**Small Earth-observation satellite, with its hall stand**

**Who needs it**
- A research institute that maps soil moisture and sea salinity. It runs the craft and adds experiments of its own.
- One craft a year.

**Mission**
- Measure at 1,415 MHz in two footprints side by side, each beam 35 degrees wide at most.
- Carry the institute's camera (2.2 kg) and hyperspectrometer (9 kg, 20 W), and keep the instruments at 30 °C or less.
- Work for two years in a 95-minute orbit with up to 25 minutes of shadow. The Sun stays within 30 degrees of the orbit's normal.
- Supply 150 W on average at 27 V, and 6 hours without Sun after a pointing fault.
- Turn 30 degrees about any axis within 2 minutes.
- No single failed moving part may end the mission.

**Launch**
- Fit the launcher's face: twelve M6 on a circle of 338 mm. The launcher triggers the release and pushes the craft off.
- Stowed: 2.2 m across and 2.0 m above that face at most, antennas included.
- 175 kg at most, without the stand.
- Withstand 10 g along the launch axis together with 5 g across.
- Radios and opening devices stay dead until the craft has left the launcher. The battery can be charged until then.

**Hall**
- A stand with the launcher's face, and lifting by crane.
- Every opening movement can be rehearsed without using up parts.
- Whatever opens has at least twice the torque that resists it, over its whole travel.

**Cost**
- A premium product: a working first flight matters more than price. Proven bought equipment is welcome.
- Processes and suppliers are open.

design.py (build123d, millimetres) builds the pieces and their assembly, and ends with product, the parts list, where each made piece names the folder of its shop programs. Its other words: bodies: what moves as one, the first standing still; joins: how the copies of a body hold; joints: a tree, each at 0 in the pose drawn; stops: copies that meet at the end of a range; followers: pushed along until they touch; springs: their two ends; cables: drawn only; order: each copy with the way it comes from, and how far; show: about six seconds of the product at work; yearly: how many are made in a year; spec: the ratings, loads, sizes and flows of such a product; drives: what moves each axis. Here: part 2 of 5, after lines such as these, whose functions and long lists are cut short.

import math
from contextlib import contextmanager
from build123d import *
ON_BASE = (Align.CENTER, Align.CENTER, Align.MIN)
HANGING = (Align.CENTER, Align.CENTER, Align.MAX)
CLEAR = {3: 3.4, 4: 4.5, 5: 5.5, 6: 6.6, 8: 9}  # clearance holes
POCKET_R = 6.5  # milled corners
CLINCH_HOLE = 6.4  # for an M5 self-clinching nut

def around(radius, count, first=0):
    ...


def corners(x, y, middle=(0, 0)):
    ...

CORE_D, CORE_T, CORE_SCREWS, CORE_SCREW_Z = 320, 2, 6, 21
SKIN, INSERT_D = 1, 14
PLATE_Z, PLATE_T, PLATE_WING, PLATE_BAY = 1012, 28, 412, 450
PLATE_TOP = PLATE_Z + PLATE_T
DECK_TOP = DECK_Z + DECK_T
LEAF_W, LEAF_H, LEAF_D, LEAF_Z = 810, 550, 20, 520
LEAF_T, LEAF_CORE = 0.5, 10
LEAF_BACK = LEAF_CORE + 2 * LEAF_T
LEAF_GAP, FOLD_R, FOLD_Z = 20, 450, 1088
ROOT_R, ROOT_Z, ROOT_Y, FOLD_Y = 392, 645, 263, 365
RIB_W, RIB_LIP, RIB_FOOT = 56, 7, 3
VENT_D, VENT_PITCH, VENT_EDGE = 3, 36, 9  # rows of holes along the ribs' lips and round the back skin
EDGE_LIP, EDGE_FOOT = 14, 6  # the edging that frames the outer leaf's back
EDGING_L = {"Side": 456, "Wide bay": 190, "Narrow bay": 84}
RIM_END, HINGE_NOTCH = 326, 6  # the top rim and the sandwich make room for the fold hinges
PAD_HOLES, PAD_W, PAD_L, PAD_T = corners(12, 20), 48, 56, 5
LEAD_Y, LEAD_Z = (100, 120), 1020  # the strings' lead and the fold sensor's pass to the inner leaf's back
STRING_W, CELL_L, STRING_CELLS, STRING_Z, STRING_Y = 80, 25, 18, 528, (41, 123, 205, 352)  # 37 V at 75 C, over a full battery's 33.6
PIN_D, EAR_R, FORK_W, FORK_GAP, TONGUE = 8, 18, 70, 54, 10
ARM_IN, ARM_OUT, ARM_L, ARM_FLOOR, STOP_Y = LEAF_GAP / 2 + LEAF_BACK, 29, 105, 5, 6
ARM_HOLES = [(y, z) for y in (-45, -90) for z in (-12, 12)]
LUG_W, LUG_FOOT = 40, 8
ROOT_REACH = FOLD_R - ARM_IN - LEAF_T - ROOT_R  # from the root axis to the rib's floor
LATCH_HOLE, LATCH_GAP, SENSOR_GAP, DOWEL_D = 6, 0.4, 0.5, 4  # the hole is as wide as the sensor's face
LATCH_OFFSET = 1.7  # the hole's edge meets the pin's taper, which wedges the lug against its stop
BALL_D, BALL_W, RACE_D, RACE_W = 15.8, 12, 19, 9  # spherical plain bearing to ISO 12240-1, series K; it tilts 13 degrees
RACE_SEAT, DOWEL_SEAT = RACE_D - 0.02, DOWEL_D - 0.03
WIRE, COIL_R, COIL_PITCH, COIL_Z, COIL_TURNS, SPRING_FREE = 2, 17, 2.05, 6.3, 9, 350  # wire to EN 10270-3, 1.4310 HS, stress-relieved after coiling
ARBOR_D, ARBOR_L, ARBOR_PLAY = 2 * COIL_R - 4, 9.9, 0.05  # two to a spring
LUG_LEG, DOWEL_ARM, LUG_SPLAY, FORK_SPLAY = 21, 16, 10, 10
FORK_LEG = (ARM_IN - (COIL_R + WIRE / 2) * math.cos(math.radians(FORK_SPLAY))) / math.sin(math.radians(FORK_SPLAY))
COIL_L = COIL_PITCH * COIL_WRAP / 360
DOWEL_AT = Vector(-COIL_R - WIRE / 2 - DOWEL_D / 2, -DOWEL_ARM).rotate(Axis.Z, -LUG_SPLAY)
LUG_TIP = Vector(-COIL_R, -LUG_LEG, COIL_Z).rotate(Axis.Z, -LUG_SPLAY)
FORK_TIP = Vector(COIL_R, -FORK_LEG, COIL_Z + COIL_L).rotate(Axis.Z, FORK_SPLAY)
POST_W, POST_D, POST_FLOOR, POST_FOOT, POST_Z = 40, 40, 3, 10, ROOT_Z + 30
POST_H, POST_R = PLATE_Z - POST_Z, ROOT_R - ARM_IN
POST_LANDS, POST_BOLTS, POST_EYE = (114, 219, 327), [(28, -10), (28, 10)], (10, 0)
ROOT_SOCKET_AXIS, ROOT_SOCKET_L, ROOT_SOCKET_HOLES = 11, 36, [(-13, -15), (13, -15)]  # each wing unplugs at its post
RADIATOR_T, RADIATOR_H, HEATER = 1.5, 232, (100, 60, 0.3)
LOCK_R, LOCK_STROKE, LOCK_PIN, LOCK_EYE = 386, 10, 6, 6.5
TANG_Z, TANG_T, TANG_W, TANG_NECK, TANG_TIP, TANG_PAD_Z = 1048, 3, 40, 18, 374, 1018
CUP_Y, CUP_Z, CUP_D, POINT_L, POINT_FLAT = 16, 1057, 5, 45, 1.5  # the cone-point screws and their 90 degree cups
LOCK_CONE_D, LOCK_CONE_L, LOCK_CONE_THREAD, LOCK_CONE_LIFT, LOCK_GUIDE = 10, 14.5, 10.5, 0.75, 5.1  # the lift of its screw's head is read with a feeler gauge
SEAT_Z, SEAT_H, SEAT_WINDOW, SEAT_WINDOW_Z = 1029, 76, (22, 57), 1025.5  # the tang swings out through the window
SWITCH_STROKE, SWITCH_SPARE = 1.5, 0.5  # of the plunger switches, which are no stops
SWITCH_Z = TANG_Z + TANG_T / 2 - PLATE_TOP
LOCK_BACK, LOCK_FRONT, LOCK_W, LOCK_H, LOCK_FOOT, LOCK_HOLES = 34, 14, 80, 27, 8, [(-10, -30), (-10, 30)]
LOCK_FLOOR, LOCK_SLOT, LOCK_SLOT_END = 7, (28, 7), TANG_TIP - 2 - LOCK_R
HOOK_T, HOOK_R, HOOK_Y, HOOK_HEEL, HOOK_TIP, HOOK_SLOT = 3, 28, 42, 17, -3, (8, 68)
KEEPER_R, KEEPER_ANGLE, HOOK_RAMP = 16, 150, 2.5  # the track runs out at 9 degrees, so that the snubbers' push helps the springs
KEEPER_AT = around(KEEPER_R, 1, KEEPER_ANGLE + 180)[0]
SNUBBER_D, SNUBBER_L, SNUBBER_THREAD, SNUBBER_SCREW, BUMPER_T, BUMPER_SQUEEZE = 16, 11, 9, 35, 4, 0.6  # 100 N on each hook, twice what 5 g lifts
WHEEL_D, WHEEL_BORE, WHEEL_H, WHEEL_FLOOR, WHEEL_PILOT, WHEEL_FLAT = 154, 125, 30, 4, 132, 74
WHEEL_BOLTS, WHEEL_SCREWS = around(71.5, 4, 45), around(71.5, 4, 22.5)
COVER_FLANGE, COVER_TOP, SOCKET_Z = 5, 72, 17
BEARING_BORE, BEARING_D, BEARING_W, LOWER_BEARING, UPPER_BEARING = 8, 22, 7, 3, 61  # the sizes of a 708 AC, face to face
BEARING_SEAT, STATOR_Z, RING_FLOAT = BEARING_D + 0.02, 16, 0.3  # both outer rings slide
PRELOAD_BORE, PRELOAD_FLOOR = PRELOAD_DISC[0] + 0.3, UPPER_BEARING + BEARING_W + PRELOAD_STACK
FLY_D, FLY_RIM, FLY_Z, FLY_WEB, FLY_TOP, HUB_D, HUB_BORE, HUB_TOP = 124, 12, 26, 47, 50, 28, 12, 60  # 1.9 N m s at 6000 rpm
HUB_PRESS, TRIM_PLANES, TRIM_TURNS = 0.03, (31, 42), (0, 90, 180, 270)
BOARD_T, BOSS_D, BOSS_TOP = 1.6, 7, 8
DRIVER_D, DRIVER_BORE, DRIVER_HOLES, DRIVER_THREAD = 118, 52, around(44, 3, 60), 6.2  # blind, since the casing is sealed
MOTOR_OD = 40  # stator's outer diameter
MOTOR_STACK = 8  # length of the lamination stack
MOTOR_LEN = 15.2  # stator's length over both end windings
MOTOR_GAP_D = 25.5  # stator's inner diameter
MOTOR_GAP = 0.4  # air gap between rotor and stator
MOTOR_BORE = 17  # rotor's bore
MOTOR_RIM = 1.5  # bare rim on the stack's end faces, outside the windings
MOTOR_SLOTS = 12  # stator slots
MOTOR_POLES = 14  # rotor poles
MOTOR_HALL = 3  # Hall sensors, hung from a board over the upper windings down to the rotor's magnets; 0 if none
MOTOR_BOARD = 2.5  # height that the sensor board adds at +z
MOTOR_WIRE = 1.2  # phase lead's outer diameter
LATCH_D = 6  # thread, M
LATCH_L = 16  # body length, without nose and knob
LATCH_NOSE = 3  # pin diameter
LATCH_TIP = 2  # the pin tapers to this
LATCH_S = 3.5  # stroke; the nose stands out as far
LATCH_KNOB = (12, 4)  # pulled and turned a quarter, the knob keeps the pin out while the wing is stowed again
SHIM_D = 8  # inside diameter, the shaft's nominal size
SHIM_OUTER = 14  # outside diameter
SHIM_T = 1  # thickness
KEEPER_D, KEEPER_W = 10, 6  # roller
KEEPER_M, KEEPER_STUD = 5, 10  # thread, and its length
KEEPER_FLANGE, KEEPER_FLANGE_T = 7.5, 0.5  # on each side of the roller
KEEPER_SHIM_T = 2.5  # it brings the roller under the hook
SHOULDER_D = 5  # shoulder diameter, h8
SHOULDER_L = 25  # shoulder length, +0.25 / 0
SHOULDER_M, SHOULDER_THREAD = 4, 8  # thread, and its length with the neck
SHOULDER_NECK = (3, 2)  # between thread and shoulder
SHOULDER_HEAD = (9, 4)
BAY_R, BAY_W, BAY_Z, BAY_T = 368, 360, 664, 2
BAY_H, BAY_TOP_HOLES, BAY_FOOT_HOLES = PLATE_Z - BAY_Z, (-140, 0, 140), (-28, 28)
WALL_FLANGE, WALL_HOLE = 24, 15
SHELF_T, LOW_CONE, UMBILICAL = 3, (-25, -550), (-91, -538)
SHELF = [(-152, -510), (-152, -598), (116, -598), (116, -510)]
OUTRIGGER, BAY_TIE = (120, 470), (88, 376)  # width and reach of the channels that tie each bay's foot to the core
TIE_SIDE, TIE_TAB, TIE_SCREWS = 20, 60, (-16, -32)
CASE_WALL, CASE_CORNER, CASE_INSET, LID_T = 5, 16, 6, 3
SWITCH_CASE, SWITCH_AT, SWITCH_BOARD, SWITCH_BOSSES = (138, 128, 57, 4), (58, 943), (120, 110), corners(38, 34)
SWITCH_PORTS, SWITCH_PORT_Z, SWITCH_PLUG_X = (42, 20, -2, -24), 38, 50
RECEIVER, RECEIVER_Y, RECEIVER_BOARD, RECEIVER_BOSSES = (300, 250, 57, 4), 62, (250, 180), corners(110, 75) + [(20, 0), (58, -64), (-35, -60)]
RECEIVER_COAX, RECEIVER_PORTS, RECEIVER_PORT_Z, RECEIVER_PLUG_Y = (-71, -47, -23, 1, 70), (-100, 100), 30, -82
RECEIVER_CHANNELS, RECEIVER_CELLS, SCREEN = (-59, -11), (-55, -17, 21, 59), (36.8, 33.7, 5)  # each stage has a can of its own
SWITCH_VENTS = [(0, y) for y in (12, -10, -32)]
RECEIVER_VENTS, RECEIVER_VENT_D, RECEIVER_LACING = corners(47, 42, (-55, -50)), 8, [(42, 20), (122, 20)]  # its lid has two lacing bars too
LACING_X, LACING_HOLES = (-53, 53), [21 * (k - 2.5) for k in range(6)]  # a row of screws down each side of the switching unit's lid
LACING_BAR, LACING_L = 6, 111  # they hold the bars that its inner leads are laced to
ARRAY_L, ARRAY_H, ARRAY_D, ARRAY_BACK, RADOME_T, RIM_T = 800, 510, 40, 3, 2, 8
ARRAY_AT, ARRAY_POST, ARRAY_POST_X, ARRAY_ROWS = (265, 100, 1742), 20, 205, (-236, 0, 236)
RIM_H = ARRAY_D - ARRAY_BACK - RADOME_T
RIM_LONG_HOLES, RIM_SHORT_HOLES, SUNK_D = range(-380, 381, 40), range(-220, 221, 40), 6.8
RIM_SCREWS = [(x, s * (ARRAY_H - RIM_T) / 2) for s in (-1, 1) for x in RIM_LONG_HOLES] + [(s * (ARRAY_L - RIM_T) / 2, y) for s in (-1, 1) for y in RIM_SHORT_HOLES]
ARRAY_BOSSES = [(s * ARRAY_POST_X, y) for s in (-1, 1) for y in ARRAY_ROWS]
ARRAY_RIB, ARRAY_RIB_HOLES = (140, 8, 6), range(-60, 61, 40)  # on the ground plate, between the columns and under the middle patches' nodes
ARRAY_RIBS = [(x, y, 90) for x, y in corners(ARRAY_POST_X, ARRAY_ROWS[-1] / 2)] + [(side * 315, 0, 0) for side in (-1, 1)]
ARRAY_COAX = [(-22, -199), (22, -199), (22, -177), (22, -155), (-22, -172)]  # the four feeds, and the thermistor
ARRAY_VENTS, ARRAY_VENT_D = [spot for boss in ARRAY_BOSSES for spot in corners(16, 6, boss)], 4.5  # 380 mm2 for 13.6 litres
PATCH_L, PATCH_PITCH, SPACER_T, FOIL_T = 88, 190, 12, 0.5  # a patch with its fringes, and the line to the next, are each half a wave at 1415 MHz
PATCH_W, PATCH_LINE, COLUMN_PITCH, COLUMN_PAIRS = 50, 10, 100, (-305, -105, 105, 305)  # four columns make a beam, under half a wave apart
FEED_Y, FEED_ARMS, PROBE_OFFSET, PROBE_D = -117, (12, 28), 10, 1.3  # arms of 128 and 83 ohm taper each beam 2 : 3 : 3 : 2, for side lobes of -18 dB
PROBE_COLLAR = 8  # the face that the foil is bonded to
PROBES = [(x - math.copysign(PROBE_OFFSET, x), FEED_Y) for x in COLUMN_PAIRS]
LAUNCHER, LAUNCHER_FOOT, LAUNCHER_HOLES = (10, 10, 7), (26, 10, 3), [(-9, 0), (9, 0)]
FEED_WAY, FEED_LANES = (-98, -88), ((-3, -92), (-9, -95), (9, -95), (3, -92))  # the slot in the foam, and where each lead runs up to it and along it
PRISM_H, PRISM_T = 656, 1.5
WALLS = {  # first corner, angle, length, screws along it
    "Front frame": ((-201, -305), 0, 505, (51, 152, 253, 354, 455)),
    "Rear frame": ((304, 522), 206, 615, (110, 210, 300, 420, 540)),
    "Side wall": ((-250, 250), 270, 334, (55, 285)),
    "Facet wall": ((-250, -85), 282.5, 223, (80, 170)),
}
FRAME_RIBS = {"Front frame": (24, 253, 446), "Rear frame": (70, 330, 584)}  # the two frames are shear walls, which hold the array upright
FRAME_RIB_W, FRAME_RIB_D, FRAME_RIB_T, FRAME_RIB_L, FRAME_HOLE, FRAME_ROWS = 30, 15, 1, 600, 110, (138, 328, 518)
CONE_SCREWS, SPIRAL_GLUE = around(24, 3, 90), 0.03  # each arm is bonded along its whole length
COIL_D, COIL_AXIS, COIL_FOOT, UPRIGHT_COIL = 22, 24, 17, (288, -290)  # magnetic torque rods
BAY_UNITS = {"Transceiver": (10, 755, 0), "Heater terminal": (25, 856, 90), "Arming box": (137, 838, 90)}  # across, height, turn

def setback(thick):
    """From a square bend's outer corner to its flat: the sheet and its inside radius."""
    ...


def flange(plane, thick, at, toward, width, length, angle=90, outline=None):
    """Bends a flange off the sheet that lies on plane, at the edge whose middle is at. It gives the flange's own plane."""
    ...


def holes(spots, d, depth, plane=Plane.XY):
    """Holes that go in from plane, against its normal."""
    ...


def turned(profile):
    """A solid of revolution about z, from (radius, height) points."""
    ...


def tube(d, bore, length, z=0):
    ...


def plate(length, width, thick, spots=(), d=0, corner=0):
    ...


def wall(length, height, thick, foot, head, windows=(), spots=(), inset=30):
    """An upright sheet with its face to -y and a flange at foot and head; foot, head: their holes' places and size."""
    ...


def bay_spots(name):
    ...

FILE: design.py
def bay_sheet(spots):
    middle, inside = BAY_W / 2, Plane((0, 0, 0), (-1, 0, 0), (0, 1, 0))
    with BuildPart() as panel:
        add(wall(BAY_W, BAY_H, BAY_T, ([middle + x for x in BAY_FOOT_HOLES], CLINCH_HOLE), ([middle + x for x in BAY_TOP_HOLES], CLEAR[5]), spots=spots, inset=12))
        holes([(middle + x, WALL_HOLE) for x in BAY_TOP_HOLES], 10, BAY_T, Plane.XY.offset(BAY_T))  # the upper screws go in through these
        for x, way in ((0, -1), (BAY_W, 1)):
            flange(inside, BAY_T, (x, 0, BAY_H / 2), (way, 0, 0), BAY_H - 24, 14)
    return panel.part


def make_bay_panel():
    case = [(BAY_W / 2 + SWITCH_AT[0] + x, SWITCH_AT[1] - BAY_Z + y, CLEAR[4]) for x, y in case_holes(SWITCH_CASE)]
    return bay_sheet(case + [spot for name in BAY_UNITS for spot in bay_spots(name)] + [(60, 190, 50)])


def make_radio_panel():
    return bay_sheet(bay_spots("Transceiver") + [(x, 240, 80) for x in (70, 180, 290)])


def tie(width, reach, shelf=()):
    """A channel from the core to a bay's foot; its tab lies on the core tube."""
    bend, core = setback(SHELF_T), -CORE_D / 2
    half, start, end = width / 2 - bend, core - 22, 10 - reach
    with BuildPart() as channel:
        with BuildSketch():
            Polygon((-half, core - bend), (-half, -reach), *shelf, (half, -reach), (half, core - bend), align=None)
        extrude(amount=SHELF_T)
        for side in (-1, 1):
            flange(Plane.XY, SHELF_T, (side * half, (start + end) / 2), (side, 0), start - end, TIE_SIDE - bend, -90)
        flange(Plane.XY, SHELF_T, (0, core - bend), (0, 1), TIE_TAB, 4 - TIE_SCREWS[-1], -90)
        holes([(0, z) for z in TIE_SCREWS], CLEAR[5], SHELF_T, Plane.XZ.offset(SHELF_T - core))
        holes([(x, WALL_HOLE - BAY_R) for x in BAY_FOOT_HOLES], CLEAR[5], SHELF_T, Plane.XY.offset(SHELF_T))
    return channel.part


def make_bay_tie():
    return tie(*BAY_TIE)


def make_outrigger():
    face = Plane.XY.offset(SHELF_T)
    with BuildPart() as shelf:
        add(tie(*OUTRIGGER, SHELF))
        holes([LOW_CONE, UMBILICAL], 16, SHELF_T, face)
        holes([(LOW_CONE[0] - x, LOW_CONE[1] + y) for x, y in CONE_SCREWS], CLEAR[4], SHELF_T, face)
    return shelf.part


def make_coil_foot():
    bend = setback(2)
    with BuildPart() as foot:
        with Locations((0, bend)):
            Box(26, COIL_FOOT + 9 - bend, 2, align=(Align.CENTER, Align.MIN, Align.MIN))
        flange(Plane.XY, 2, (0, bend), (0, -1), 26, COIL_AXIS + 12 - bend)
        holes([(0, COIL_FOOT)], CLEAR[5], 2, Plane.XY.offset(2))
        holes([(0, COIL_AXIS)], CLEAR[6], 2, Plane.XZ)
    return foot.part


# Wings


def foot_holes():
    return [(x, ROOT_Z - LEAF_Z + y) for x, y in PAD_HOLES]


def tang_holes():
    return [(x, TANG_PAD_Z - LEAF_Z + y) for x, y in PAD_HOLES]


def cup_spots():
    return [(side * CUP_Y, CUP_Z - LEAF_Z) for side in (-1, 1)]


def snubber_spots():
    return [(side * ROOT_Y, ROOT_Z - LEAF_Z) for side in (-1, 1)]


def leaf_seats(inner):
    """What is potted into a leaf's core, and where."""
    return {
        "Leaf insert": [(side * FOLD_Y + z, FOLD_Z - LEAF_Z + y) for side in (-1, 1) for y, z in ARM_HOLES],
        "Leaf sleeve": [(side * ROOT_Y + x, y) for side in (-1, 1) for x, y in foot_holes()] + ([] if inner else tang_holes()),
        "Wide leaf sleeve": [(-y, LEAD_Z - LEAF_Z) for y in LEAD_Y] if inner else snubber_spots(),
        **({} if inner else {"Guide sleeve": cup_spots()}),
    }


def leaf_layer(inner, thick):
    """A flat layer of a leaf, as large as the pan's floor; the leaf's lower edge is y = 0."""
    bend = setback(LEAF_T)
    with BuildPart() as layer:
        with BuildSketch():
            with Locations((0, LEAF_H / 2)):
                Rectangle(LEAF_W - 2 * bend, LEAF_H - 2 * bend)
            with Locations((-FOLD_Y, LEAF_H), (FOLD_Y, LEAF_H)):
                RectangleRounded(FORK_W + 2, 2 * HINGE_NOTCH, 2, mode=Mode.SUBTRACT)  # clears the hinge's root
            if inner:
                with Locations((0, SEAT_WINDOW_Z - LEAF_Z)):
                    RectangleRounded(*SEAT_WINDOW, 4, mode=Mode.SUBTRACT)
                with Locations([(side * (ROOT_Y + HOOK_Y - HOOK_T / 2), ROOT_Z - LEAF_Z - 2) for side in (-1, 1)]):
                    RectangleRounded(*HOOK_SLOT, 3, mode=Mode.SUBTRACT)  # the hooks reach through
        extrude(amount=thick)
    return layer.part


def leaf_skin(inner):
    seats, face = leaf_seats(inner), Plane.XY.offset(LEAF_T)
    with BuildPart() as skin:
        add(leaf_layer(inner, LEAF_T))
        holes(seats["Leaf sleeve"], CLEAR[4], LEAF_T, face)
        holes(seats["Wide leaf sleeve"] + cup_spots(), CLEAR[6], LEAF_T, face)
    return skin.part


def leaf(inner):
    """A pan with the cells' side on z = 0."""
    bend = setback(LEAF_T)
    half, rim = LEAF_W / 2 - bend, LEAF_D - bend
    with BuildPart() as pan:
        add(leaf_skin(inner))
        flange(Plane.XY, LEAF_T, (0, bend), (0, -1), 2 * half - 2, rim)
        for side in (-1, 1):
            flange(Plane.XY, LEAF_T, (side * half, LEAF_H / 2), (side, 0), LEAF_H - 2 * bend - 2, rim)
        flange(Plane.XY, LEAF_T, (0, LEAF_H - bend), (0, 1), 2 * RIM_END, rim)
    return pan.part


def leaf_core(inner):
    with BuildPart() as core:
        add(leaf_layer(inner, LEAF_CORE))
        holes([spot for spots in leaf_seats(inner).values() for spot in spots], INSERT_D + 0.2, LEAF_CORE, Plane.XY.offset(LEAF_CORE))
        if inner:
            with Locations((0, SEAT_Z - LEAF_Z)):
                Box(PAD_W + 0.2, SEAT_H + 0.2, LEAF_CORE, align=ON_BASE, mode=Mode.SUBTRACT)
    return core.part


def vent_row(low, high):
    count = int((high - low) // VENT_PITCH)
    return [(low + high) / 2 + VENT_PITCH * (k - (count - 1) / 2) for k in range(count)]


def back_skin(inner):
    """The perforated core breathes through the holes round its edge."""
    bays = [(RIB_W / 2, ROOT_Y - RIB_W / 2), (ROOT_Y + RIB_W / 2 + RIB_LIP, FOLD_Y - FORK_W / 2 + 6)]
    vents = [(side * x, y) for side in (-1, 1) for bay in bays for x in vent_row(*bay) for y in (VENT_EDGE, LEAF_H - VENT_EDGE)]
    vents += [(side * (LEAF_W / 2 - VENT_EDGE), y) for side in (-1, 1) for y in vent_row(0, FOLD_Z - ARM_L - LEAF_Z)]
    with BuildPart() as skin:
        add(leaf_skin(inner))
        holes(leaf_seats(inner)["Leaf insert"], CLEAR[4], LEAF_T, Plane.XY.offset(LEAF_T))
        holes(vents, VENT_D, LEAF_T, Plane.XY.offset(LEAF_T))
    return skin.part


def make_inner_leaf():
    return leaf(inner=True)


def make_outer_leaf():
    return leaf(inner=False)


def make_inner_back_skin():
    return back_skin(inner=True)


def make_outer_back_skin():
    return back_skin(inner=False)


def rib(top, screws=(), studs=()):
    """A hat section, bonded on the leaf's back."""
    bend, depth = setback(LEAF_T), LEAF_D - LEAF_BACK
    web, middle = RIB_W - 2 * bend, (RIB_FOOT + top) / 2
    with BuildPart() as hat:
        with Locations((0, middle)):
            Box(web, top - RIB_FOOT, LEAF_T, align=ON_BASE)
        holes(screws, CLEAR[4], LEAF_T, Plane.XY.offset(LEAF_T))
        holes(studs, CLEAR[6], LEAF_T, Plane.XY.offset(LEAF_T))
        for side in (-1, 1):
            leg = flange(Plane.XY, LEAF_T, (side * web / 2, middle), (side, 0), top - RIB_FOOT, depth - 2 * bend)
            flange(leg, LEAF_T, (0, middle, depth - bend), (0, 0, 1), top - RIB_FOOT, RIB_LIP, -90)
        holes([(side * (RIB_W + RIB_LIP + bend) / 2, y) for side in (-1, 1) for y in vent_row(RIB_FOOT, top)], VENT_D, LEAF_T, Plane.XY.offset(depth))
    return hat.part


def make_side_rib():
    return rib(LEAF_H - RIB_FOOT, foot_holes(), [(0, ROOT_Z - LEAF_Z)])


def make_centre_rib():
    return rib(LEAF_H - RIB_FOOT, tang_holes(), cup_spots())


def make_short_rib():
    return rib(SEAT_Z - SEAT_H / 2 - LEAF_Z)


def edging(name):
    """A Z section: its foot is bonded on the back skin, and its lip runs out to the pan's rim, along x."""
    bend, depth, length = setback(LEAF_T), LEAF_D - LEAF_BACK, EDGING_L[name]
    with BuildPart() as strip:
        with Locations((-bend, 0)):
            Box(EDGE_FOOT - bend, length, LEAF_T, align=(Align.MAX, Align.CENTER, Align.MIN))
        leg = flange(Plane.XY, LEAF_T, (-bend, 0), (1, 0), length, depth - 2 * bend)
        flange(leg, LEAF_T, (0, 0, depth - bend), (0, 0, 1), length, EDGE_LIP - bend + LEAF_T, -90)
        holes([(EDGE_LIP / 2, y) for y in vent_row(-length / 2, length / 2)], VENT_D, LEAF_T, Plane.XY.offset(depth))
    return strip.part


def make_side_edging():
    return edging("Side")


def make_wide_bay_edging():
    return edging("Wide bay")


def make_narrow_bay_edging():
    return edging("Narrow bay")


def edging_spots():
    """Across, up and turn: down the sides, along the ends between the ribs, and under each fold hinge."""
    inset = LEAF_T + 0.1 + EDGE_LIP
    narrow = (ROOT_Y + RIB_W / 2 + RIB_LIP + LEAF_T + LEAF_W / 2 - inset - EDGE_FOOT) / 2
    under_hinge = FOLD_Z - ARM_L - LEAF_Z - 2 - EDGE_LIP
    return {
        "Side": [(side * (LEAF_W / 2 - inset), RIB_FOOT + EDGING_L["Side"] / 2, 90 - 90 * side) for side in (-1, 1)],
        "Wide bay": [(side * ROOT_Y / 2, y, turn) for side in (-1, 1) for y, turn in ((inset, -90), (LEAF_H - inset, 90))],
        "Narrow bay": [(side * narrow, y, turn) for side in (-1, 1) for y, turn in ((inset, -90), (under_hinge, 90))],
    }


def make_rib_pad():
    with BuildPart() as pad:
        add(plate(PAD_W, PAD_L, PAD_T, PAD_HOLES, 4, 4))
        holes([(0, 0)], 6, PAD_T, Plane.XY.offset(PAD_T))
    return pad.part


def make_lock_pad():
    """It takes the tang's screws, and guides and stops the screws of the two sprung cones."""
    with BuildPart() as pad:
        add(plate(PAD_W, SEAT_H, PAD_T, [(x, TANG_PAD_Z - SEAT_Z + y) for x, y in PAD_HOLES], 4, 4))
        holes([(x, CUP_Z - SEAT_Z) for x, _ in cup_spots()], LOCK_GUIDE, PAD_T, Plane.XY.offset(PAD_T))
    return pad.part


def make_lock_seat():
    """Potted into the inner leaf; the lock block's cone points and the outer leaf's sprung cones pinch it between them."""
    with BuildPart() as seat:
        add(plate(PAD_W, SEAT_H, LEAF_CORE, corner=2))
        with BuildSketch():
            with Locations((0, SEAT_WINDOW_Z - SEAT_Z)):
                RectangleRounded(*SEAT_WINDOW, 4)
        extrude(amount=LEAF_CORE, mode=Mode.SUBTRACT)
        cup = turned([(0, 0), (CUP_D / 2, 0), (0, -CUP_D / 2)])
        add([Pos(x, CUP_Z - SEAT_Z) * face * cup for x, _ in cup_spots() for face in (Pos(0, 0, LEAF_CORE), Rot(0, 180, 0))], mode=Mode.SUBTRACT)
    return seat.part


def make_snubber():
    """On its set screw, it presses a bumper on the inner leaf, and so the hook on its keeper."""
    r = SNUBBER_D / 2
    return turned([(3, 0), (r - 1, 0), (r, 1), (r, SNUBBER_L), (0, SNUBBER_L), (0, SNUBBER_THREAD), (3, SNUBBER_THREAD)])


def make_right_hook():
    """The root axis lies along y, and the foot on the outer leaf's cell side."""
    bend, reach, blade = setback(HOOK_T), FOLD_R + LEAF_GAP / 2 - ROOT_R, Plane.XZ.offset(-HOOK_Y)
    outer = math.hypot(KEEPER_R, HOOK_RAMP) + KEEPER_D / 2
    inner = outer - KEEPER_D - HOOK_RAMP - 1.5
    with BuildPart() as hook:
        with BuildSketch(blade):
            Circle(HOOK_R)
            Rectangle(reach - bend, 2 * HOOK_R, align=(Align.MIN, Align.CENTER))
            with BuildLine() as track:
                CenterArc(around(HOOK_RAMP, 1, KEEPER_ANGLE + 90)[0], (outer + inner) / 2, KEEPER_ANGLE - 14, 107)
            SlotArc(track.line.edge(), outer - inner, mode=Mode.SUBTRACT)
            with Locations((0, HOOK_TIP)):
                Rectangle(2 * HOOK_R, HOOK_R, align=(Align.MAX, Align.MAX), mode=Mode.SUBTRACT)  # the keeper leaves here
        extrude(amount=HOOK_T)
        flange(blade, HOOK_T, (reach - bend, HOOK_Y, 0), (1, 0, 0), 2 * HOOK_R, HOOK_Y - bend + HOOK_HEEL)
        holes(PAD_HOLES, CLEAR[4], HOOK_T, Plane.YZ.offset(reach))
        holes([(0, 0)], CLEAR[6], HOOK_T, Plane.YZ.offset(reach))
    return hook.part


def make_left_hook():
    with BuildPart() as hook:
        mirror(make_right_hook(), Plane.XZ)
    return hook.part

def make_keeper():
    """A cam follower's stud, with its needles as their envelope; its flange stands on z = 0."""
    r, flange_r, top = KEEPER_M / 2, KEEPER_FLANGE / 2, KEEPER_FLANGE_T + KEEPER_W
    with BuildPart() as stud:
        add(turned([(0, -KEEPER_STUD), (r - 0.5, -KEEPER_STUD), (r, 0.5 - KEEPER_STUD), (r, 0), (flange_r, 0), (flange_r, KEEPER_FLANGE_T), (r + 0.5, KEEPER_FLANGE_T),
                    (r + 0.5, top), (flange_r, top), (flange_r, top + KEEPER_FLANGE_T), (0, top + KEEPER_FLANGE_T)]))
        with BuildSketch(Plane.XY.offset(top + KEEPER_FLANGE_T)):
            RegularPolygon(1.5, 6, major_radius=False)
        extrude(amount=-3, mode=Mode.SUBTRACT)
    return stud.part


def make_keeper_roller():
    with BuildPart() as roller:
        add(tube(KEEPER_D, KEEPER_M + 1.04, KEEPER_W - 0.1, KEEPER_FLANGE_T + 0.05))
        chamfer(roller.edges().filter_by(GeomType.CIRCLE).group_by(SortBy.RADIUS)[-1], 0.3)
    return roller.part


def make_keeper_shim():
    return tube(9, KEEPER_M + 0.1, KEEPER_SHIM_T)


def make_solar_string():
    with BuildPart() as string:
        Box(STRING_W, STRING_CELLS * CELL_L, 0.3, align=(Align.CENTER, Align.MIN, Align.MIN))
        with Locations([(0, (k + 0.5) * CELL_L, 0.3) for k in range(STRING_CELLS)]):
            Box(STRING_W, CELL_L - 1.5, 0.3, align=ON_BASE)
    return string.part


def tangent(x, y, side):
    """Where a line from (x, y) touches a hinge's ear."""
    turn = math.atan2(y, x) + side * math.acos(EAR_R / math.hypot(x, y))
    return EAR_R * math.cos(turn), EAR_R * math.sin(turn)


def nearest(sketch, *points):
    return [sketch.vertices().sort_by_distance((*p, 0))[0] for p in points]


def make_hinge_fork():
    with BuildPart() as fork:
        with BuildSketch() as ear:
            Circle(EAR_R)
            Polygon((ARM_IN, -ARM_L), (ARM_OUT, -ARM_L), (ARM_OUT, STOP_Y), tangent(ARM_OUT, STOP_Y, 1), (0, 0), (0, -EAR_R), (ARM_IN, -EAR_R), align=None)
            fillet(nearest(ear, (ARM_IN, -EAR_R)), 5.5)
        extrude(amount=FORK_W / 2, both=True)
        with BuildSketch(Plane.YZ.offset(ARM_IN)):
            RectangleRounded(72, FORK_GAP, POCKET_R)  # room for the lug, the spring and the damper
        extrude(amount=-ARM_IN - EAR_R, mode=Mode.SUBTRACT)
        with BuildSketch(Plane.YZ):
            with Locations((STOP_Y + 20, 0)):
                RectangleRounded(40, FORK_GAP, POCKET_R)  # the web's top is the stop
        extrude(amount=ARM_OUT, mode=Mode.SUBTRACT)
        with BuildSketch(Plane.YZ.offset(ARM_IN + ARM_FLOOR)):
            with Locations((-ARM_L, 0)):
                RectangleRounded(2 * (ARM_L - 36), FORK_GAP, POCKET_R)
        extrude(amount=ARM_OUT, mode=Mode.SUBTRACT)
        holes([(0, 0)], PIN_D, FORK_W, Plane.XY.offset(FORK_W / 2))
        holes([KEEPER_AT], KEEPER_M, FORK_W, Plane.XY.offset(FORK_W / 2))  # a root fork takes the keeper in its outer ear
        holes(ARM_HOLES, CLEAR[4], ARM_FLOOR, Plane.YZ.offset(ARM_IN + ARM_FLOOR))
        holes([(0, 0)], LATCH_D, ARM_OUT - ARM_IN, Plane.YZ.offset(ARM_OUT))  # for the latch or the sensor
    return fork.part


def lug_holes(latch):
    face, way = Plane.XY.offset(TONGUE / 2), Vector(latch)
    holes([(0, 0)], RACE_D - 2, TONGUE, face)
    holes([(0, 0)], RACE_SEAT, (TONGUE + RACE_W) / 2, face)
    holes([(DOWEL_AT.X, DOWEL_AT.Y)], DOWEL_SEAT, TONGUE, face)
    holes([(0, 0)], LATCH_HOLE, 5, Plane(way * (EAR_R + 1) + way.rotate(Axis.Z, 90) * LATCH_OFFSET, z_dir=way))  # the latch drops in here when the hinge is open


def make_fold_lug():
    """The latch pin rides on a PTFE dry film on the tongue's rim; the latch hole has none."""
    with BuildPart() as lug:
        with BuildSketch() as tongue:
            Circle(EAR_R)
            Polygon((0, -STOP_Y), (-ARM_OUT, -STOP_Y), (-ARM_OUT, -ARM_L), (-ARM_IN, -ARM_L), (-ARM_IN, -EAR_R), (0, -EAR_R), align=None)
            fillet(nearest(tongue, (-17, -STOP_Y), (-ARM_IN, -EAR_R)), 3)
        extrude(amount=TONGUE / 2, both=True)
        with Locations((-ARM_IN, -ARM_L)):
            Box(ARM_FLOOR, ARM_L - EAR_R - 4, LUG_W, align=(Align.MAX, Align.MIN, Align.CENTER))
        holes(ARM_HOLES, CLEAR[4], ARM_FLOOR, Plane.YZ.offset(-ARM_IN))
        lug_holes((-1, 0, 0))
    return lug.part


def make_root_lug():
    """Its rim has the same dry film as the fold lug's."""
    half, face = PAD_L / 2, LUG_FOOT - ROOT_REACH
    with BuildPart() as lug:
        with BuildSketch() as tongue:
            Circle(EAR_R)
            Polygon((-STOP_Y, 0), (-STOP_Y, half), (-ROOT_REACH, half), (-ROOT_REACH, -half), (face, -half), tangent(face, -half, 1), align=None)
            fillet(nearest(tongue, (-STOP_Y, 17)), 3)
        extrude(amount=TONGUE / 2, both=True)
        with Locations((-ROOT_REACH, 0)):
            Box(LUG_FOOT, PAD_L, LUG_W, align=(Align.MIN, Align.CENTER, Align.CENTER))
        holes([(y, x) for x, y in PAD_HOLES], 4, LUG_FOOT, Plane.YZ.offset(face))
        lug_holes((0, 1, 0))
    return lug.part


def make_hinge_pin():
    r, end = PIN_D / 2 - 0.02, FORK_W / 2  # 0.04 of play in the ball
    return turned([(0, -end - 2), (6, -end - 2), (6, -end), (r, -end), (r, end + 0.1), (3, end + 0.1), (3, end + 0.9), (r, end + 0.9), (r, end + 2.5), (r - 0.5, end + 3), (0, end + 3)])


def make_spring_arbor():
    """Each end of the coil lies on an arbor of its own, which turns with it on the pin, so that the wire does not rub."""
    r = ARBOR_D / 2
    return turned([(4.1, 0), (r - 0.5, 0), (r, 0.5), (r, ARBOR_L - 0.5), (r - 0.5, ARBOR_L), (4.1, ARBOR_L)])


def make_hinge_shim():
    with BuildPart() as ring:
        with BuildSketch():
            Circle(SHIM_OUTER / 2)
            Circle(SHIM_D / 2 + 0.03, mode=Mode.SUBTRACT)  # the hole runs a little over the shaft
        extrude(amount=SHIM_T)
    return ring.part


def make_hinge_spring():
    # The close-wound coil is drawn as its envelope
    with BuildPart() as spring:
        add(tube(2 * COIL_R + WIRE + 0.1, 2 * COIL_R - WIRE - 0.1, COIL_L + WIRE + 0.1, COIL_Z - WIRE / 2 - 0.05))
        for tip, splay, length in ((LUG_TIP, -LUG_SPLAY, LUG_LEG), (FORK_TIP, FORK_SPLAY, FORK_LEG)):
            with BuildSketch(Plane(tip, z_dir=Vector(0, 1).rotate(Axis.Z, splay))):
                Circle(WIRE / 2)
            extrude(amount=length)
    return spring.part


def make_hinge_bearing():
    with BuildPart() as race:
        Cylinder(RACE_D / 2, RACE_W)
        chamfer(race.edges().filter_by(GeomType.CIRCLE), 0.3)
        Sphere(BALL_D / 2 + 0.02, mode=Mode.SUBTRACT)
    return race.part


def make_hinge_ball():
    with BuildPart() as ball:
        Sphere(BALL_D / 2)
        Box(BALL_D, BALL_D, BALL_W, mode=Mode.INTERSECT)
        Cylinder(PIN_D / 2, BALL_W, mode=Mode.SUBTRACT)
    return ball.part


def make_damper_case():
    with BuildPart() as case:
        with BuildSketch(Plane.XY.offset(0.1 - FORK_GAP / 2)):
            Circle(16)
            with Locations((ARM_IN / 2, -4)):
                Rectangle(ARM_IN, 16)  # this foot bears on the fork's web
        extrude(amount=16.5)
        chamfer(case.faces().sort_by(Axis.Z)[0].edges(), 1)  # it leads the stack in between the ears
        holes([(0, 0)], 14.1, FORK_GAP)
    return case.part


def make_damper_rotor():
    with BuildPart() as rotor:
        with BuildSketch(Plane.XY.offset(-TONGUE / 2 - 0.1)):
            SlotCenterPoint((DOWEL_AT.X / 2, DOWEL_AT.Y / 2), (DOWEL_AT.X, DOWEL_AT.Y), 8)
            Circle(9)
        extrude(amount=-4)
        add(tube(14, 0, 20, 0.2 - FORK_GAP / 2))
        holes([(0, 0)], BALL_D, BALL_W / 2 + 0.1)  # the hinge's ball lies in this recess
        holes([(0, 0)], PIN_D + 0.1, FORK_GAP)
        holes([(DOWEL_AT.X, DOWEL_AT.Y)], DOWEL_D + 0.05, FORK_GAP)
    return rotor.part


def make_latch_body():
    r, bore = LATCH_D / 2, LATCH_NOSE / 2 + 0.02
    return turned([(bore, 0), (r - 0.5, 0), (r, -0.5), (r, 0.5 - LATCH_L), (r - 0.5, -LATCH_L), (bore, -LATCH_L)])


def make_latch_pin():
    """Right out, with its knob on the body's back."""
    r, knob, back = LATCH_NOSE / 2, LATCH_KNOB[0] / 2, -LATCH_L - LATCH_KNOB[1]
    return turned([(0, back), (knob - 0.5, back), (knob, back + 0.5), (knob, back + 2), (LATCH_D / 2, -LATCH_L), (r, -LATCH_L), (r, 0), (LATCH_TIP / 2, LATCH_S), (0, LATCH_S)])


def make_hinge_sensor():
    return turned([(0, 0), (3, 0), (3, -17), (2, -17), (2, -20), (0, -20)])


def make_wing_post():
    pockets = zip((6, *(z + 8 for z in POST_LANDS[:2])), (POST_LANDS[0] - 8, POST_LANDS[1] - 8, POST_LANDS[2] - 10), (POST_FOOT, POST_FLOOR, POST_FLOOR))
    with BuildPart() as post:
        Box(POST_D, POST_W, POST_H, align=(Align.MIN, Align.CENTER, Align.MIN))
        for low, high, floor in pockets:
            with BuildSketch(Plane.YZ.offset(floor)):
                with Locations((0, (low + high) / 2)):
                    RectangleRounded(POST_W - 6, high - low, POCKET_R)
            extrude(amount=POST_D, mode=Mode.SUBTRACT)
        holes([(z, ROOT_Z - y - POST_Z) for y, z in ARM_HOLES], 4, POST_FOOT, Plane.YZ.offset(POST_FOOT))
        holes([(0, z) for z in POST_LANDS], 4, 12, Plane.YZ.offset(POST_D))
        holes([(y, POST_LANDS[1]) for y, _ in ROOT_SOCKET_HOLES], 4, 11, Plane.YZ.offset(11))
        holes(POST_BOLTS, 6, 16, Plane.XY.offset(POST_H))
        holes([POST_EYE], 8, 17, Plane.XY.offset(POST_H))  # for a hoisting eye
    return post.part


def make_hoisting_eye():
    """To DIN 580, with a long shank; the three are taken out before flight."""
    with BuildPart() as eye:
        add(turned([(0, -40), (3.2, -40), (4, -39.2), (4, 0), (10, 0), (10, 4), (8, 6), (0, 6)]))
        with Locations((0, 0, 18.5)):
            Torus(14, 4, rotation=(90, 0, 0))
    return eye.part


def make_root_socket():
    """M12, keyed, with a foot; its mouth is z = 0."""
    with BuildPart() as socket:
        add(tube(16, 0, ROOT_SOCKET_L, -ROOT_SOCKET_L))
        with Locations((-ROOT_SOCKET_AXIS, 0, ROOT_SOCKET_HOLES[0][1])):
            Box(3, 36, 14, align=(Align.MIN, Align.CENTER, Align.CENTER))
            Box(ROOT_SOCKET_AXIS, 12, 14, align=(Align.MIN, Align.CENTER, Align.CENTER))
        holes(ROOT_SOCKET_HOLES, CLEAR[4], 3, Plane.YZ.offset(3 - ROOT_SOCKET_AXIS))
        holes([(0, 0)], 12, 10)
    return socket.part


def radiator_holes():
    return [(side * ROOT_Y, POST_Z + z - PLATE_Z + RADIATOR_H / 2 + 2) for side in (-1, 1) for z in POST_LANDS]


def make_radiator():
    return plate(2 * ROOT_Y + POST_W, RADIATOR_H, RADIATOR_T, radiator_holes(), CLEAR[4], 3)


def make_heat_pipe(run):
    """10 x 10, bent in one plane; run: the corners of its middle line."""
    with BuildPart() as pipe:
        with BuildLine() as middle:
            FilletPolyline(*run, radius=35)
        with BuildSketch(Plane(middle.line @ 0, (0, 0, 1), middle.line % 0)):
            Rectangle(10, 10)
        sweep()
    return pipe.part


def make_lock_tang():
    """Its leg lies on the outer leaf's cell side, x = 0, and its eye, drawn hard against the pin, reaches into the lock block."""
    bend, face = setback(TANG_T), FOLD_R + LEAF_GAP / 2
    side = [(-bend, TANG_W / 2), (-bend - 2, TANG_W / 2), (3 - LEAF_GAP, TANG_NECK / 2), (TANG_TIP - face, TANG_NECK / 2)]
    with BuildPart() as tang:
        with BuildSketch():
            Polygon(*side, *[(x, -y) for x, y in side[::-1]], align=None)
        extrude(amount=TANG_T)
        holes([(LOCK_R + (LOCK_EYE - LOCK_PIN) / 2 - face, 0)], LOCK_EYE, TANG_T, Plane.XY.offset(TANG_T))
        flange(Plane.XY, TANG_T, (-bend, 0), (1, 0), TANG_W, TANG_Z - TANG_PAD_Z + 22, -90)
        holes([(x, TANG_PAD_Z - TANG_Z + y) for x, y in PAD_HOLES], CLEAR[4], TANG_T, Plane.YZ)
    return tang.part


def make_lock_block():
    """The puller's pin crosses the tang's slot, and bears in the floor under it too."""
    length, front = LOCK_BACK + LOCK_FRONT, Plane.YZ.offset(LOCK_FRONT)
    points = [(x, CUP_Z - PLATE_TOP) for x, _ in cup_spots()]
    with BuildPart() as block:
        with Locations((LOCK_FRONT - length / 2, 0)):
            add(plate(length, LOCK_W, LOCK_FOOT, corner=4))
            Box(length, PAD_W, LOCK_H, align=ON_BASE)
        with BuildSketch(front):
            with Locations((0, LOCK_FLOOR + LOCK_SLOT[1] / 2)):
                SlotOverall(*LOCK_SLOT)
        extrude(amount=LOCK_SLOT_END - LOCK_FRONT, mode=Mode.SUBTRACT)
        holes(LOCK_HOLES, CLEAR[5], LOCK_FOOT, Plane.XY.offset(LOCK_FOOT))
        holes([(0, 0)], 16, LOCK_H - LOCK_FLOOR - LOCK_SLOT[1], Plane.XY.offset(LOCK_H))
        holes([(0, 0)], LOCK_PIN + 0.1, LOCK_FLOOR, Plane.XY.offset(LOCK_FLOOR))
        holes([(0, SWITCH_Z)], 8, LOCK_BACK + LOCK_SLOT_END + 4, Plane.YZ.offset(LOCK_SLOT_END + 4))
        holes(points, 5, length, front)  # a key reaches the cone points from behind
        holes(points, 6, 20, front)
    return block.part


def make_cone_point():
    """Its tip is z = 0."""
    r, flat = 3, POINT_FLAT / 2
    with BuildPart() as screw:
        add(turned([(0, 0), (flat, 0), (r, r - flat), (r, POINT_L), (0, POINT_L)]))
        with BuildSketch(Plane.XY.offset(POINT_L)):
            RegularPolygon(1.5, 6, major_radius=False)
        extrude(amount=-3.5, mode=Mode.SUBTRACT)
    return screw.part


def make_lock_cone():
    """Its tip is z = 0, and its spring bears on its back."""
    r, flat, bore, floor = LOCK_CONE_D / 2, POINT_FLAT / 2, SHOULDER_M / 2, LOCK_CONE_L - LOCK_CONE_THREAD
    return turned([(0, 0), (flat, 0), (r, r - flat), (r, LOCK_CONE_L), (bore, LOCK_CONE_L), (bore, floor), (0, floor)])


def make_lock_cone_screw():
    """Its shoulder stands on z = 0."""
    r, m, (neck, neck_l), (head, head_l) = SHOULDER_D / 2, SHOULDER_M / 2, SHOULDER_NECK, SHOULDER_HEAD
    with BuildPart() as screw:
        add(turned([(0, -SHOULDER_THREAD), (m - 0.4, -SHOULDER_THREAD), (m, 0.4 - SHOULDER_THREAD), (m, -neck_l), (neck / 2, -neck_l), (neck / 2, 0), (r, 0), (r, SHOULDER_L),
                    (head / 2, SHOULDER_L), (head / 2, SHOULDER_L + head_l - 0.4), (head / 2 - 0.4, SHOULDER_L + head_l), (0, SHOULDER_L + head_l)]))
        with BuildSketch(Plane.XY.offset(SHOULDER_L + head_l)):
            RegularPolygon(1.25, 6, major_radius=False)
        extrude(amount=-2, mode=Mode.SUBTRACT)
    return screw.part


def make_puller_body():
    return turned([(3.05, -13), (8, -13), (8, 0), (16, 0), (16, 42), (14, 44), (5, 44), (5, 48), (0, 48), (0, 26), (3.05, 26)])


def make_puller_pin():
    return turned([(0, -24), (2.2, -24), (LOCK_PIN / 2, -23), (LOCK_PIN / 2, 26 - LOCK_STROKE), (0, 26 - LOCK_STROKE)])


def make_plunger_switch():
    return turned([(2.05, 1), (4, 1), (4, 30), (2.5, 30), (2.5, 35), (0, 35), (0, 14), (2.85, 14), (2.85, 8.5 - SWITCH_STROKE), (2.05, 8.5 - SWITCH_STROKE)])


def make_switch_plunger():
    """Its tip is on z = 0 when it is right in; its collar stops it after the stroke."""
    return turned([(0, 0), (1.5, 0), (2, 0.5), (2, 8.5), (2.8, 8.5), (2.8, 12), (0, 12)])


# Reaction wheel


def make_wheel_base():
    tower = STATOR_Z + MOTOR_STACK
    with BuildPart() as base:
        with BuildSketch():
            Circle(WHEEL_D / 2)
            with Locations((WHEEL_FLAT + 5, 0)):
                Rectangle(10, WHEEL_D, mode=Mode.SUBTRACT)
        extrude(amount=WHEEL_H)
        holes([(0, 0)], WHEEL_BORE, WHEEL_H - WHEEL_FLOOR, Plane.XY.offset(WHEEL_H))
        holes([(0, 0)], WHEEL_PILOT, 3, Plane.XY.offset(WHEEL_H))
        Cylinder(MOTOR_OD / 2 + 3, tower, align=ON_BASE)
        with Locations(DRIVER_HOLES):
            Cylinder(BOSS_D / 2, BOSS_TOP, align=ON_BASE)
        for d, floor in ((MOTOR_OD + 0.05, STATOR_Z), (MOTOR_OD - 2, LOWER_BEARING + BEARING_W), (BEARING_SEAT, LOWER_BEARING), (BEARING_D - 4, 1.5)):
            holes([(0, 0)], d, tower - floor, Plane.XY.offset(tower))
        holes(WHEEL_BOLTS, CLEAR[5], WHEEL_H, Plane.XY.offset(WHEEL_H))
        holes(WHEEL_SCREWS, 3, 10, Plane.XY.offset(WHEEL_H))
        holes(DRIVER_HOLES, 3, DRIVER_THREAD, Plane.XY.offset(BOSS_TOP))
        holes([(0, SOCKET_Z)], 16, 14, Plane.YZ.offset(WHEEL_FLAT))
    return base.part


def make_wheel_cover():
    """The disc springs lie in the pocket over the bearing's seat."""
    lip, pilot, bore, seat, floor = WHEEL_H - 2.8, WHEEL_PILOT / 2 - 0.03, WHEEL_BORE / 2, BEARING_SEAT / 2, UPPER_BEARING + BEARING_W + RING_FLOAT
    with BuildPart() as cover:
        add(turned([(bore, lip), (pilot - 0.5, lip), (pilot, lip + 0.5), (pilot, WHEEL_H), (WHEEL_D / 2, WHEEL_H), (WHEEL_D / 2, WHEEL_H + COVER_FLANGE),
                    (bore + 2.5, WHEEL_H + COVER_FLANGE), (bore + 2.5, 54), (24, COVER_TOP), (0, COVER_TOP), (0, PRELOAD_FLOOR), (PRELOAD_BORE / 2, PRELOAD_FLOOR), (PRELOAD_BORE / 2, floor), (seat, floor),
                    (seat, UPPER_BEARING + 0.4), (seat + 0.4, UPPER_BEARING), (18, UPPER_BEARING), (bore, FLY_TOP + 1)]))
        holes(WHEEL_BOLTS, CLEAR[5], COVER_FLANGE, Plane.XY.offset(WHEEL_H + COVER_FLANGE))
        holes(WHEEL_SCREWS, CLEAR[3], COVER_FLANGE, Plane.XY.offset(WHEEL_H + COVER_FLANGE))
    return cover.part


def make_wheel_shaft():
    journal, seat, hub = BEARING_BORE / 2 + 0.002, MOTOR_BORE / 2 - 0.015, (HUB_BORE + HUB_PRESS) / 2  # journals k5
    shoulder, collar, end = LOWER_BEARING + BEARING_W, STATOR_Z + MOTOR_STACK + 2, UPPER_BEARING + BEARING_W
    return turned([(0, LOWER_BEARING), (journal - 0.4, LOWER_BEARING), (journal, LOWER_BEARING + 0.4), (journal, shoulder), (5.5, shoulder), (5.5, shoulder + 3),
                   (seat - 0.5, shoulder + 3), (seat, shoulder + 3.5), (seat, collar), (10, collar), (10, FLY_WEB), (hub, FLY_WEB), (hub, UPPER_BEARING - 0.4),
                   (hub - 0.4, UPPER_BEARING), (journal, UPPER_BEARING), (journal, end - 0.4), (journal - 0.4, end), (0, end)])


def trim_planes():
    return [Rot(0, 0, turn) * Pos(FLY_D / 2, 0, z) * Rot(0, 90, 0) for z in TRIM_PLANES for turn in TRIM_TURNS]


def make_flywheel():
    """Pressed on its shaft; two rings of trim screws in the rim balance the whole rotor."""
    r, bore = FLY_D / 2, HUB_BORE / 2
    with BuildPart() as wheel:
        add(turned([(r - FLY_RIM, FLY_Z), (r - 0.5, FLY_Z), (r, FLY_Z + 0.5), (r, FLY_TOP), (HUB_D / 2, FLY_TOP), (HUB_D / 2, HUB_TOP - 0.5), (HUB_D / 2 - 0.5, HUB_TOP),
                    (bore, HUB_TOP), (bore, FLY_WEB + 0.5), (bore + 0.5, FLY_WEB), (r - FLY_RIM, FLY_WEB)]))
        for place in trim_planes():
            holes([(0, 0)], 4, FLY_RIM + 1, Plane(place))
    return wheel.part


def make_motor_stator():
    with BuildPart() as stack:
        with Locations((0, 0, MOTOR_STACK / 2)):
            Cylinder(MOTOR_OD / 2, MOTOR_STACK)
            Cylinder(MOTOR_GAP_D / 2, MOTOR_STACK, mode=Mode.SUBTRACT)
        with Locations((0, 0, MOTOR_STACK / 2)):
            with PolarLocations(MOTOR_GAP_D / 2, MOTOR_SLOTS):
                Box(2.4, 1.2, MOTOR_STACK, mode=Mode.SUBTRACT)  # slot mouths between the teeth
    return stack.part


def make_motor_windings():
    tall = (MOTOR_LEN - MOTOR_STACK) / 2
    outer, inner = MOTOR_OD / 2 - MOTOR_RIM, MOTOR_GAP_D / 2 + 1.3
    with BuildPart() as windings:
        for z in (-tall / 2, MOTOR_STACK + tall / 2):
            with Locations((0, 0, z)):
                Cylinder(outer, tall)
                Cylinder(inner, tall, mode=Mode.SUBTRACT)
        ends = windings.edges().filter_by(GeomType.CIRCLE).group_by(Axis.Z)
        chamfer(ends[0] + ends[-1], tall * 0.3)
        for z in (-tall, MOTOR_STACK + tall):
            with Locations((0, 0, z)):
                with PolarLocations((outer + inner) / 2, MOTOR_SLOTS):
                    Box(outer - inner + 2, 0.5 + MOTOR_OD / 150, tall * 1.5, mode=Mode.SUBTRACT)  # between the coils
    return windings.part


def make_motor_rotor():
    outer = MOTOR_GAP_D / 2 - MOTOR_GAP
    with BuildPart() as rotor:
        with Locations((0, 0, MOTOR_STACK / 2)):
            Cylinder(outer, MOTOR_STACK + 4)  # the magnets stand 2 mm out at each end
            Cylinder(MOTOR_BORE / 2, MOTOR_STACK + 4, mode=Mode.SUBTRACT)
            with PolarLocations(outer, MOTOR_POLES):
                Box((outer - MOTOR_BORE / 2) * 1.1, 0.5, MOTOR_STACK + 4, mode=Mode.SUBTRACT)  # between the magnets
    return rotor.part


def make_motor_leads():
    top = (MOTOR_LEN + MOTOR_STACK) / 2
    mid = (MOTOR_OD / 2 - MOTOR_RIM + MOTOR_GAP_D / 2 + 1.3) / 2
    with BuildPart() as leads:
        for k in (-1, 0, 1):  # three phases; the first 15 mm of about 300
            with Locations(Location((0, 0, 0), (0, 0, 180 + (k + 0.5) * 360 / MOTOR_SLOTS)) * Location((mid, 0, top + 7.5))):
                Cylinder(MOTOR_WIRE / 2, 15)
        if MOTOR_HALL:
            with BuildPart(mode=Mode.ADD):
                with Locations((0, 0, top + 0.6)):
                    Cylinder(mid + 2, 1.2)
                    Cylinder(MOTOR_GAP_D / 2 + 0.4, 1.2, mode=Mode.SUBTRACT)
                    Box(MOTOR_OD, MOTOR_OD, 9, align=(Align.MAX, Align.CENTER, Align.CENTER), mode=Mode.SUBTRACT)
                for k in (-1, 0, 1):  # the sensors reach down beside the magnets' ends, 120 electrical degrees apart
                    with Locations(Location((0, 0, 0), (0, 0, k * 240 / MOTOR_POLES)) * Location((MOTOR_GAP_D / 2 + 0.65, 0, MOTOR_STACK + 0.2))):
                        Box(1, 2.8, top + 0.8 - MOTOR_STACK, align=(Align.CENTER, Align.CENTER, Align.MIN))
                for k in (-2, -1, 0, 1, 2):
                    with Locations((mid, k * 1.4, top + MOTOR_BOARD / 2)):
                        Box(1.2, 1.2, MOTOR_BOARD)  # pads of the five thin sensor leads
    return leads.part


def make_driver_board():
    with BuildPart() as board:
        add(tube(DRIVER_D, DRIVER_BORE, BOARD_T))
        holes(DRIVER_HOLES, 3.2, BOARD_T, Plane.XY.offset(BOARD_T))
    return board.part


# Switching unit and radiometer


def case_holes(size):
    return corners(size[0] / 2 - CASE_INSET, size[1] / 2 - CASE_INSET)


def case(size, bosses):
    length, width, height, floor = size
    with BuildPart() as box:
        add(plate(length, width, height, corner=3))
        with BuildSketch(Plane.XY.offset(floor)):
            RectangleRounded(length - 2 * CASE_WALL, width - 2 * CASE_WALL, CASE_CORNER)
        extrude(amount=height, mode=Mode.SUBTRACT)
        with Locations(bosses):
            Cylinder(BOSS_D / 2, BOSS_TOP, align=ON_BASE)
        holes(bosses, 3, BOSS_TOP, Plane.XY.offset(BOSS_TOP))
        holes(case_holes(size), 4, 12, Plane.XY.offset(height))
        holes(case_holes(size), 4, 12, Plane.XY.offset(12))
    return box.part


def switch_ports():
    return [Location(Plane((side * SWITCH_CASE[0] / 2, y, SWITCH_PORT_Z), z_dir=(side, 0, 0))) for side in (-1, 1) for y in SWITCH_PORTS]


def receiver_ports(places):
    return [Location(Plane((x, -RECEIVER[1] / 2, RECEIVER_PORT_Z), z_dir=(0, -1, 0))) for x in places]


def make_switch_case():
    with BuildPart() as box:
        add(case(SWITCH_CASE, SWITCH_BOSSES))
        for port in switch_ports():
            holes([(0, 0)], 16, CASE_WALL + 3, Plane(port))
    return box.part


def lid(size, vents, vent_d, lacing):
    with BuildPart() as cover:
        add(plate(*size[:2], LID_T, case_holes(size), CLEAR[4], 3))
        holes(vents, vent_d, LID_T, Plane.XY.offset(LID_T))
        holes(lacing, CLEAR[3], LID_T, Plane.XY.offset(LID_T))
    return cover.part


def lacing_screws():
    return [(x, y) for x in LACING_X for y in LACING_HOLES]


def make_switch_lid():
    return lid(SWITCH_CASE, SWITCH_VENTS, VENT_D, lacing_screws())


def make_lacing_bar():
    return plate(LACING_BAR, LACING_L, LACING_BAR, [(0, y) for y in LACING_HOLES], 3)


def make_switch_board():
    return plate(*SWITCH_BOARD, BOARD_T, SWITCH_BOSSES, 3.2, CASE_CORNER - 4)


def make_receiver_case():
    with BuildPart() as box:
        add(case(RECEIVER, RECEIVER_BOSSES))
        for places, d in ((RECEIVER_COAX, 8), (RECEIVER_PORTS, 16)):
            for port in receiver_ports(places):
                holes([(0, 0)], d, CASE_WALL, Plane(port))
    return box.part


def receiver_lid_screws():
    return [(x, y + end) for x, y in RECEIVER_LACING for end in (LACING_HOLES[0], LACING_HOLES[-1])]


def make_receiver_lid():
    return lid(RECEIVER, RECEIVER_VENTS, RECEIVER_VENT_D, receiver_lid_screws())


def make_receiver_board():
    return plate(*RECEIVER_BOARD, BOARD_T, RECEIVER_BOSSES, 3.2, 3)


def make_screen_can():
    length, width, height = SCREEN
    with BuildPart() as can:
        Box(length, width, height, align=ON_BASE)
        Box(length - 0.4, width - 0.4, height - 0.2, align=ON_BASE, mode=Mode.SUBTRACT)
        holes(corners(length / 4, width / 4), 1.5, 1, Plane.XY.offset(height))
    return can.part


def receiver_screws():
    return [(x, y + RECEIVER_Y) for x, y in case_holes(RECEIVER)]


def rib_places():
    return [Pos(x, y) * Rot(0, 0, turn) for x, y, turn in ARRAY_RIBS]


def sunk_screws():
    return RIM_SCREWS + [tuple((place * Pos(x, 0)).position)[:2] for place in rib_places() for x in ARRAY_RIB_HOLES]


def launcher_screws():
    return [(x + dx, y + dy) for x, y in PROBES for dx, dy in LAUNCHER_HOLES]

def make_array_back():
    """The patches' ground plane."""
    face, cone_h = Plane.XY.offset(ARRAY_BACK), (SUNK_D - CLEAR[3]) / 2
    sunk = turned([(0, -ARRAY_BACK), (CLEAR[3] / 2, -ARRAY_BACK), (CLEAR[3] / 2, -cone_h), (SUNK_D / 2, 0), (0, 0)])
    with BuildPart() as back:
        add(plate(ARRAY_L, ARRAY_H, ARRAY_BACK))
        add([Pos(x, y, ARRAY_BACK) * sunk for x, y in sunk_screws()], mode=Mode.SUBTRACT)
        holes(ARRAY_BOSSES, CLEAR[5], ARRAY_BACK, face)
        holes(receiver_screws(), CLEAR[4], ARRAY_BACK, face)
        holes(launcher_screws(), 3, ARRAY_BACK, face)
        holes(ARRAY_COAX, 8, ARRAY_BACK, face)
        holes(ARRAY_VENTS, ARRAY_VENT_D, ARRAY_BACK, face)
    return back.part


def rim_bar(length, places):
    with BuildPart() as bar:
        Box(length, RIM_T, RIM_H, align=HANGING)
        holes([(x, 0) for x in places], 3, 9)
    return bar.part


def make_long_rim():
    return rim_bar(ARRAY_L, RIM_LONG_HOLES)


def make_short_rim():
    return rim_bar(ARRAY_H - 2 * RIM_T, RIM_SHORT_HOLES)


def make_array_rib():
    return plate(*ARRAY_RIB, [(x, 0) for x in ARRAY_RIB_HOLES], 3)


def make_array_boss():
    return tube(20, 5, RIM_H, -RIM_H)


def make_array_spacer():
    face, (low, high) = Plane.XY.offset(SPACER_T), FEED_WAY
    with BuildPart() as spacer:
        add(plate(ARRAY_L - 2 * RIM_T - 4, ARRAY_H - 2 * RIM_T - 4, SPACER_T, corner=2))
        with BuildSketch():
            with Locations(corners(ARRAY_POST_X, ARRAY_H / 2)):
                RectangleRounded(44, 66, 6)  # round the bosses and their vents
            with Locations(rib_places()):
                Rectangle(ARRAY_RIB[0] + 1, ARRAY_RIB[1] + 2)
            with Locations((0, low)):
                Rectangle(60, 132, align=(Align.CENTER, Align.MAX))  # round the feed connectors
                Rectangle(2 * PROBES[-1][0] + LAUNCHER_FOOT[0] + 4, high - low, align=(Align.CENTER, Align.MIN))  # the leads' way
            with Locations([(x, low) for x, _ in PROBES]):
                Rectangle(LAUNCHER_FOOT[0] + 4, low - FEED_Y + LAUNCHER_FOOT[1] / 2 + 2, align=(Align.CENTER, Align.MAX))
        extrude(amount=SPACER_T, mode=Mode.SUBTRACT)
        holes([spot for spot in ARRAY_BOSSES if not spot[1]], 40, SPACER_T, face)
        holes(receiver_screws(), 14, SPACER_T, face)
    return spacer.part


def make_patch_column():
    """Two columns of three patches in series, with the arms that divide the feed between them; the narrow arm runs to -x.

    The probe is bonded with conductive epoxy in the hole nearer the array's middle, which puts a tenth of a wave between the columns.
    """
    half = COLUMN_PITCH / 2
    with BuildPart() as columns:
        with BuildSketch():
            with GridLocations(COLUMN_PITCH, PATCH_PITCH, 2, 3):
                Rectangle(PATCH_W, PATCH_L)
            with GridLocations(COLUMN_PITCH, 0, 2, 1):
                Rectangle(PATCH_LINE, 2 * PATCH_PITCH)
            for side, width in zip((-1, 1), FEED_ARMS):
                with Locations((side * half / 2, FEED_Y)):
                    Rectangle(half, width)
        extrude(amount=FOIL_T)
        holes([(side * PROBE_OFFSET, FEED_Y) for side in (-1, 1)], 1.5, FOIL_T, Plane.XY.offset(FOIL_T))
    return columns.part


def make_probe_launcher():
    """Its body takes the lead's shield and is screwed to the ground plate, z = 0; its pin carries the centre wire up to the foil, which lies on the pin's collar."""
    with BuildPart() as launcher:
        add(plate(*LAUNCHER_FOOT, LAUNCHER_HOLES, CLEAR[3], 2))
        add(plate(*LAUNCHER, corner=1))
        add(tube(4, 0, SPACER_T))
        add(tube(PROBE_COLLAR, 0, FOIL_T, SPACER_T - FOIL_T))
        add(tube(PROBE_D, 0, SPACER_T + FOIL_T + 1))
    return launcher.part


def make_radome():
    return plate(ARRAY_L, ARRAY_H, RADOME_T)


def make_array_post():
    with BuildPart() as post:
        Box(ARRAY_POST, ARRAY_POST, PRISM_H, align=ON_BASE)
        holes([(0, ARRAY_AT[2] - DECK_TOP + y) for y in ARRAY_ROWS], CLEAR[5], ARRAY_POST, Plane.YZ.offset(ARRAY_POST / 2))
        holes([(0, 0)], 6, 16, Plane.XY.offset(PRISM_H))
        holes([(0, 0)], 6, 16, Plane.XY.offset(16))
    return post.part


# Prism


def wall_place(name):
    corner, angle, *_ = WALLS[name]
    return Pos(*corner) * Rot(0, 0, angle)


def prism_wall(name, windows=(), spots=()):
    _, _, length, screws = WALLS[name]
    return wall(length, PRISM_H, PRISM_T, (screws, CLEAR[5]), (screws, CLINCH_HOLE), windows, spots)


def frame(name):
    ribs = FRAME_RIBS[name]
    return prism_wall(name, spots=[((a + b) / 2, z, FRAME_HOLE) for a, b in zip(ribs, ribs[1:]) for z in FRAME_ROWS])


def make_front_frame():
    return frame("Front frame")


def make_rear_frame():
    return frame("Rear frame")


def make_frame_rib():
    """A channel, bonded upright inside a frame."""
    bend = setback(FRAME_RIB_T)
    with BuildPart() as channel:
        Box(FRAME_RIB_W - 2 * bend, FRAME_RIB_L, FRAME_RIB_T, align=ON_BASE)
        for side in (-1, 1):
            flange(Plane.XY, FRAME_RIB_T, (side * (FRAME_RIB_W / 2 - bend), 0), (side, 0), FRAME_RIB_L, FRAME_RIB_D - bend)
    return channel.part
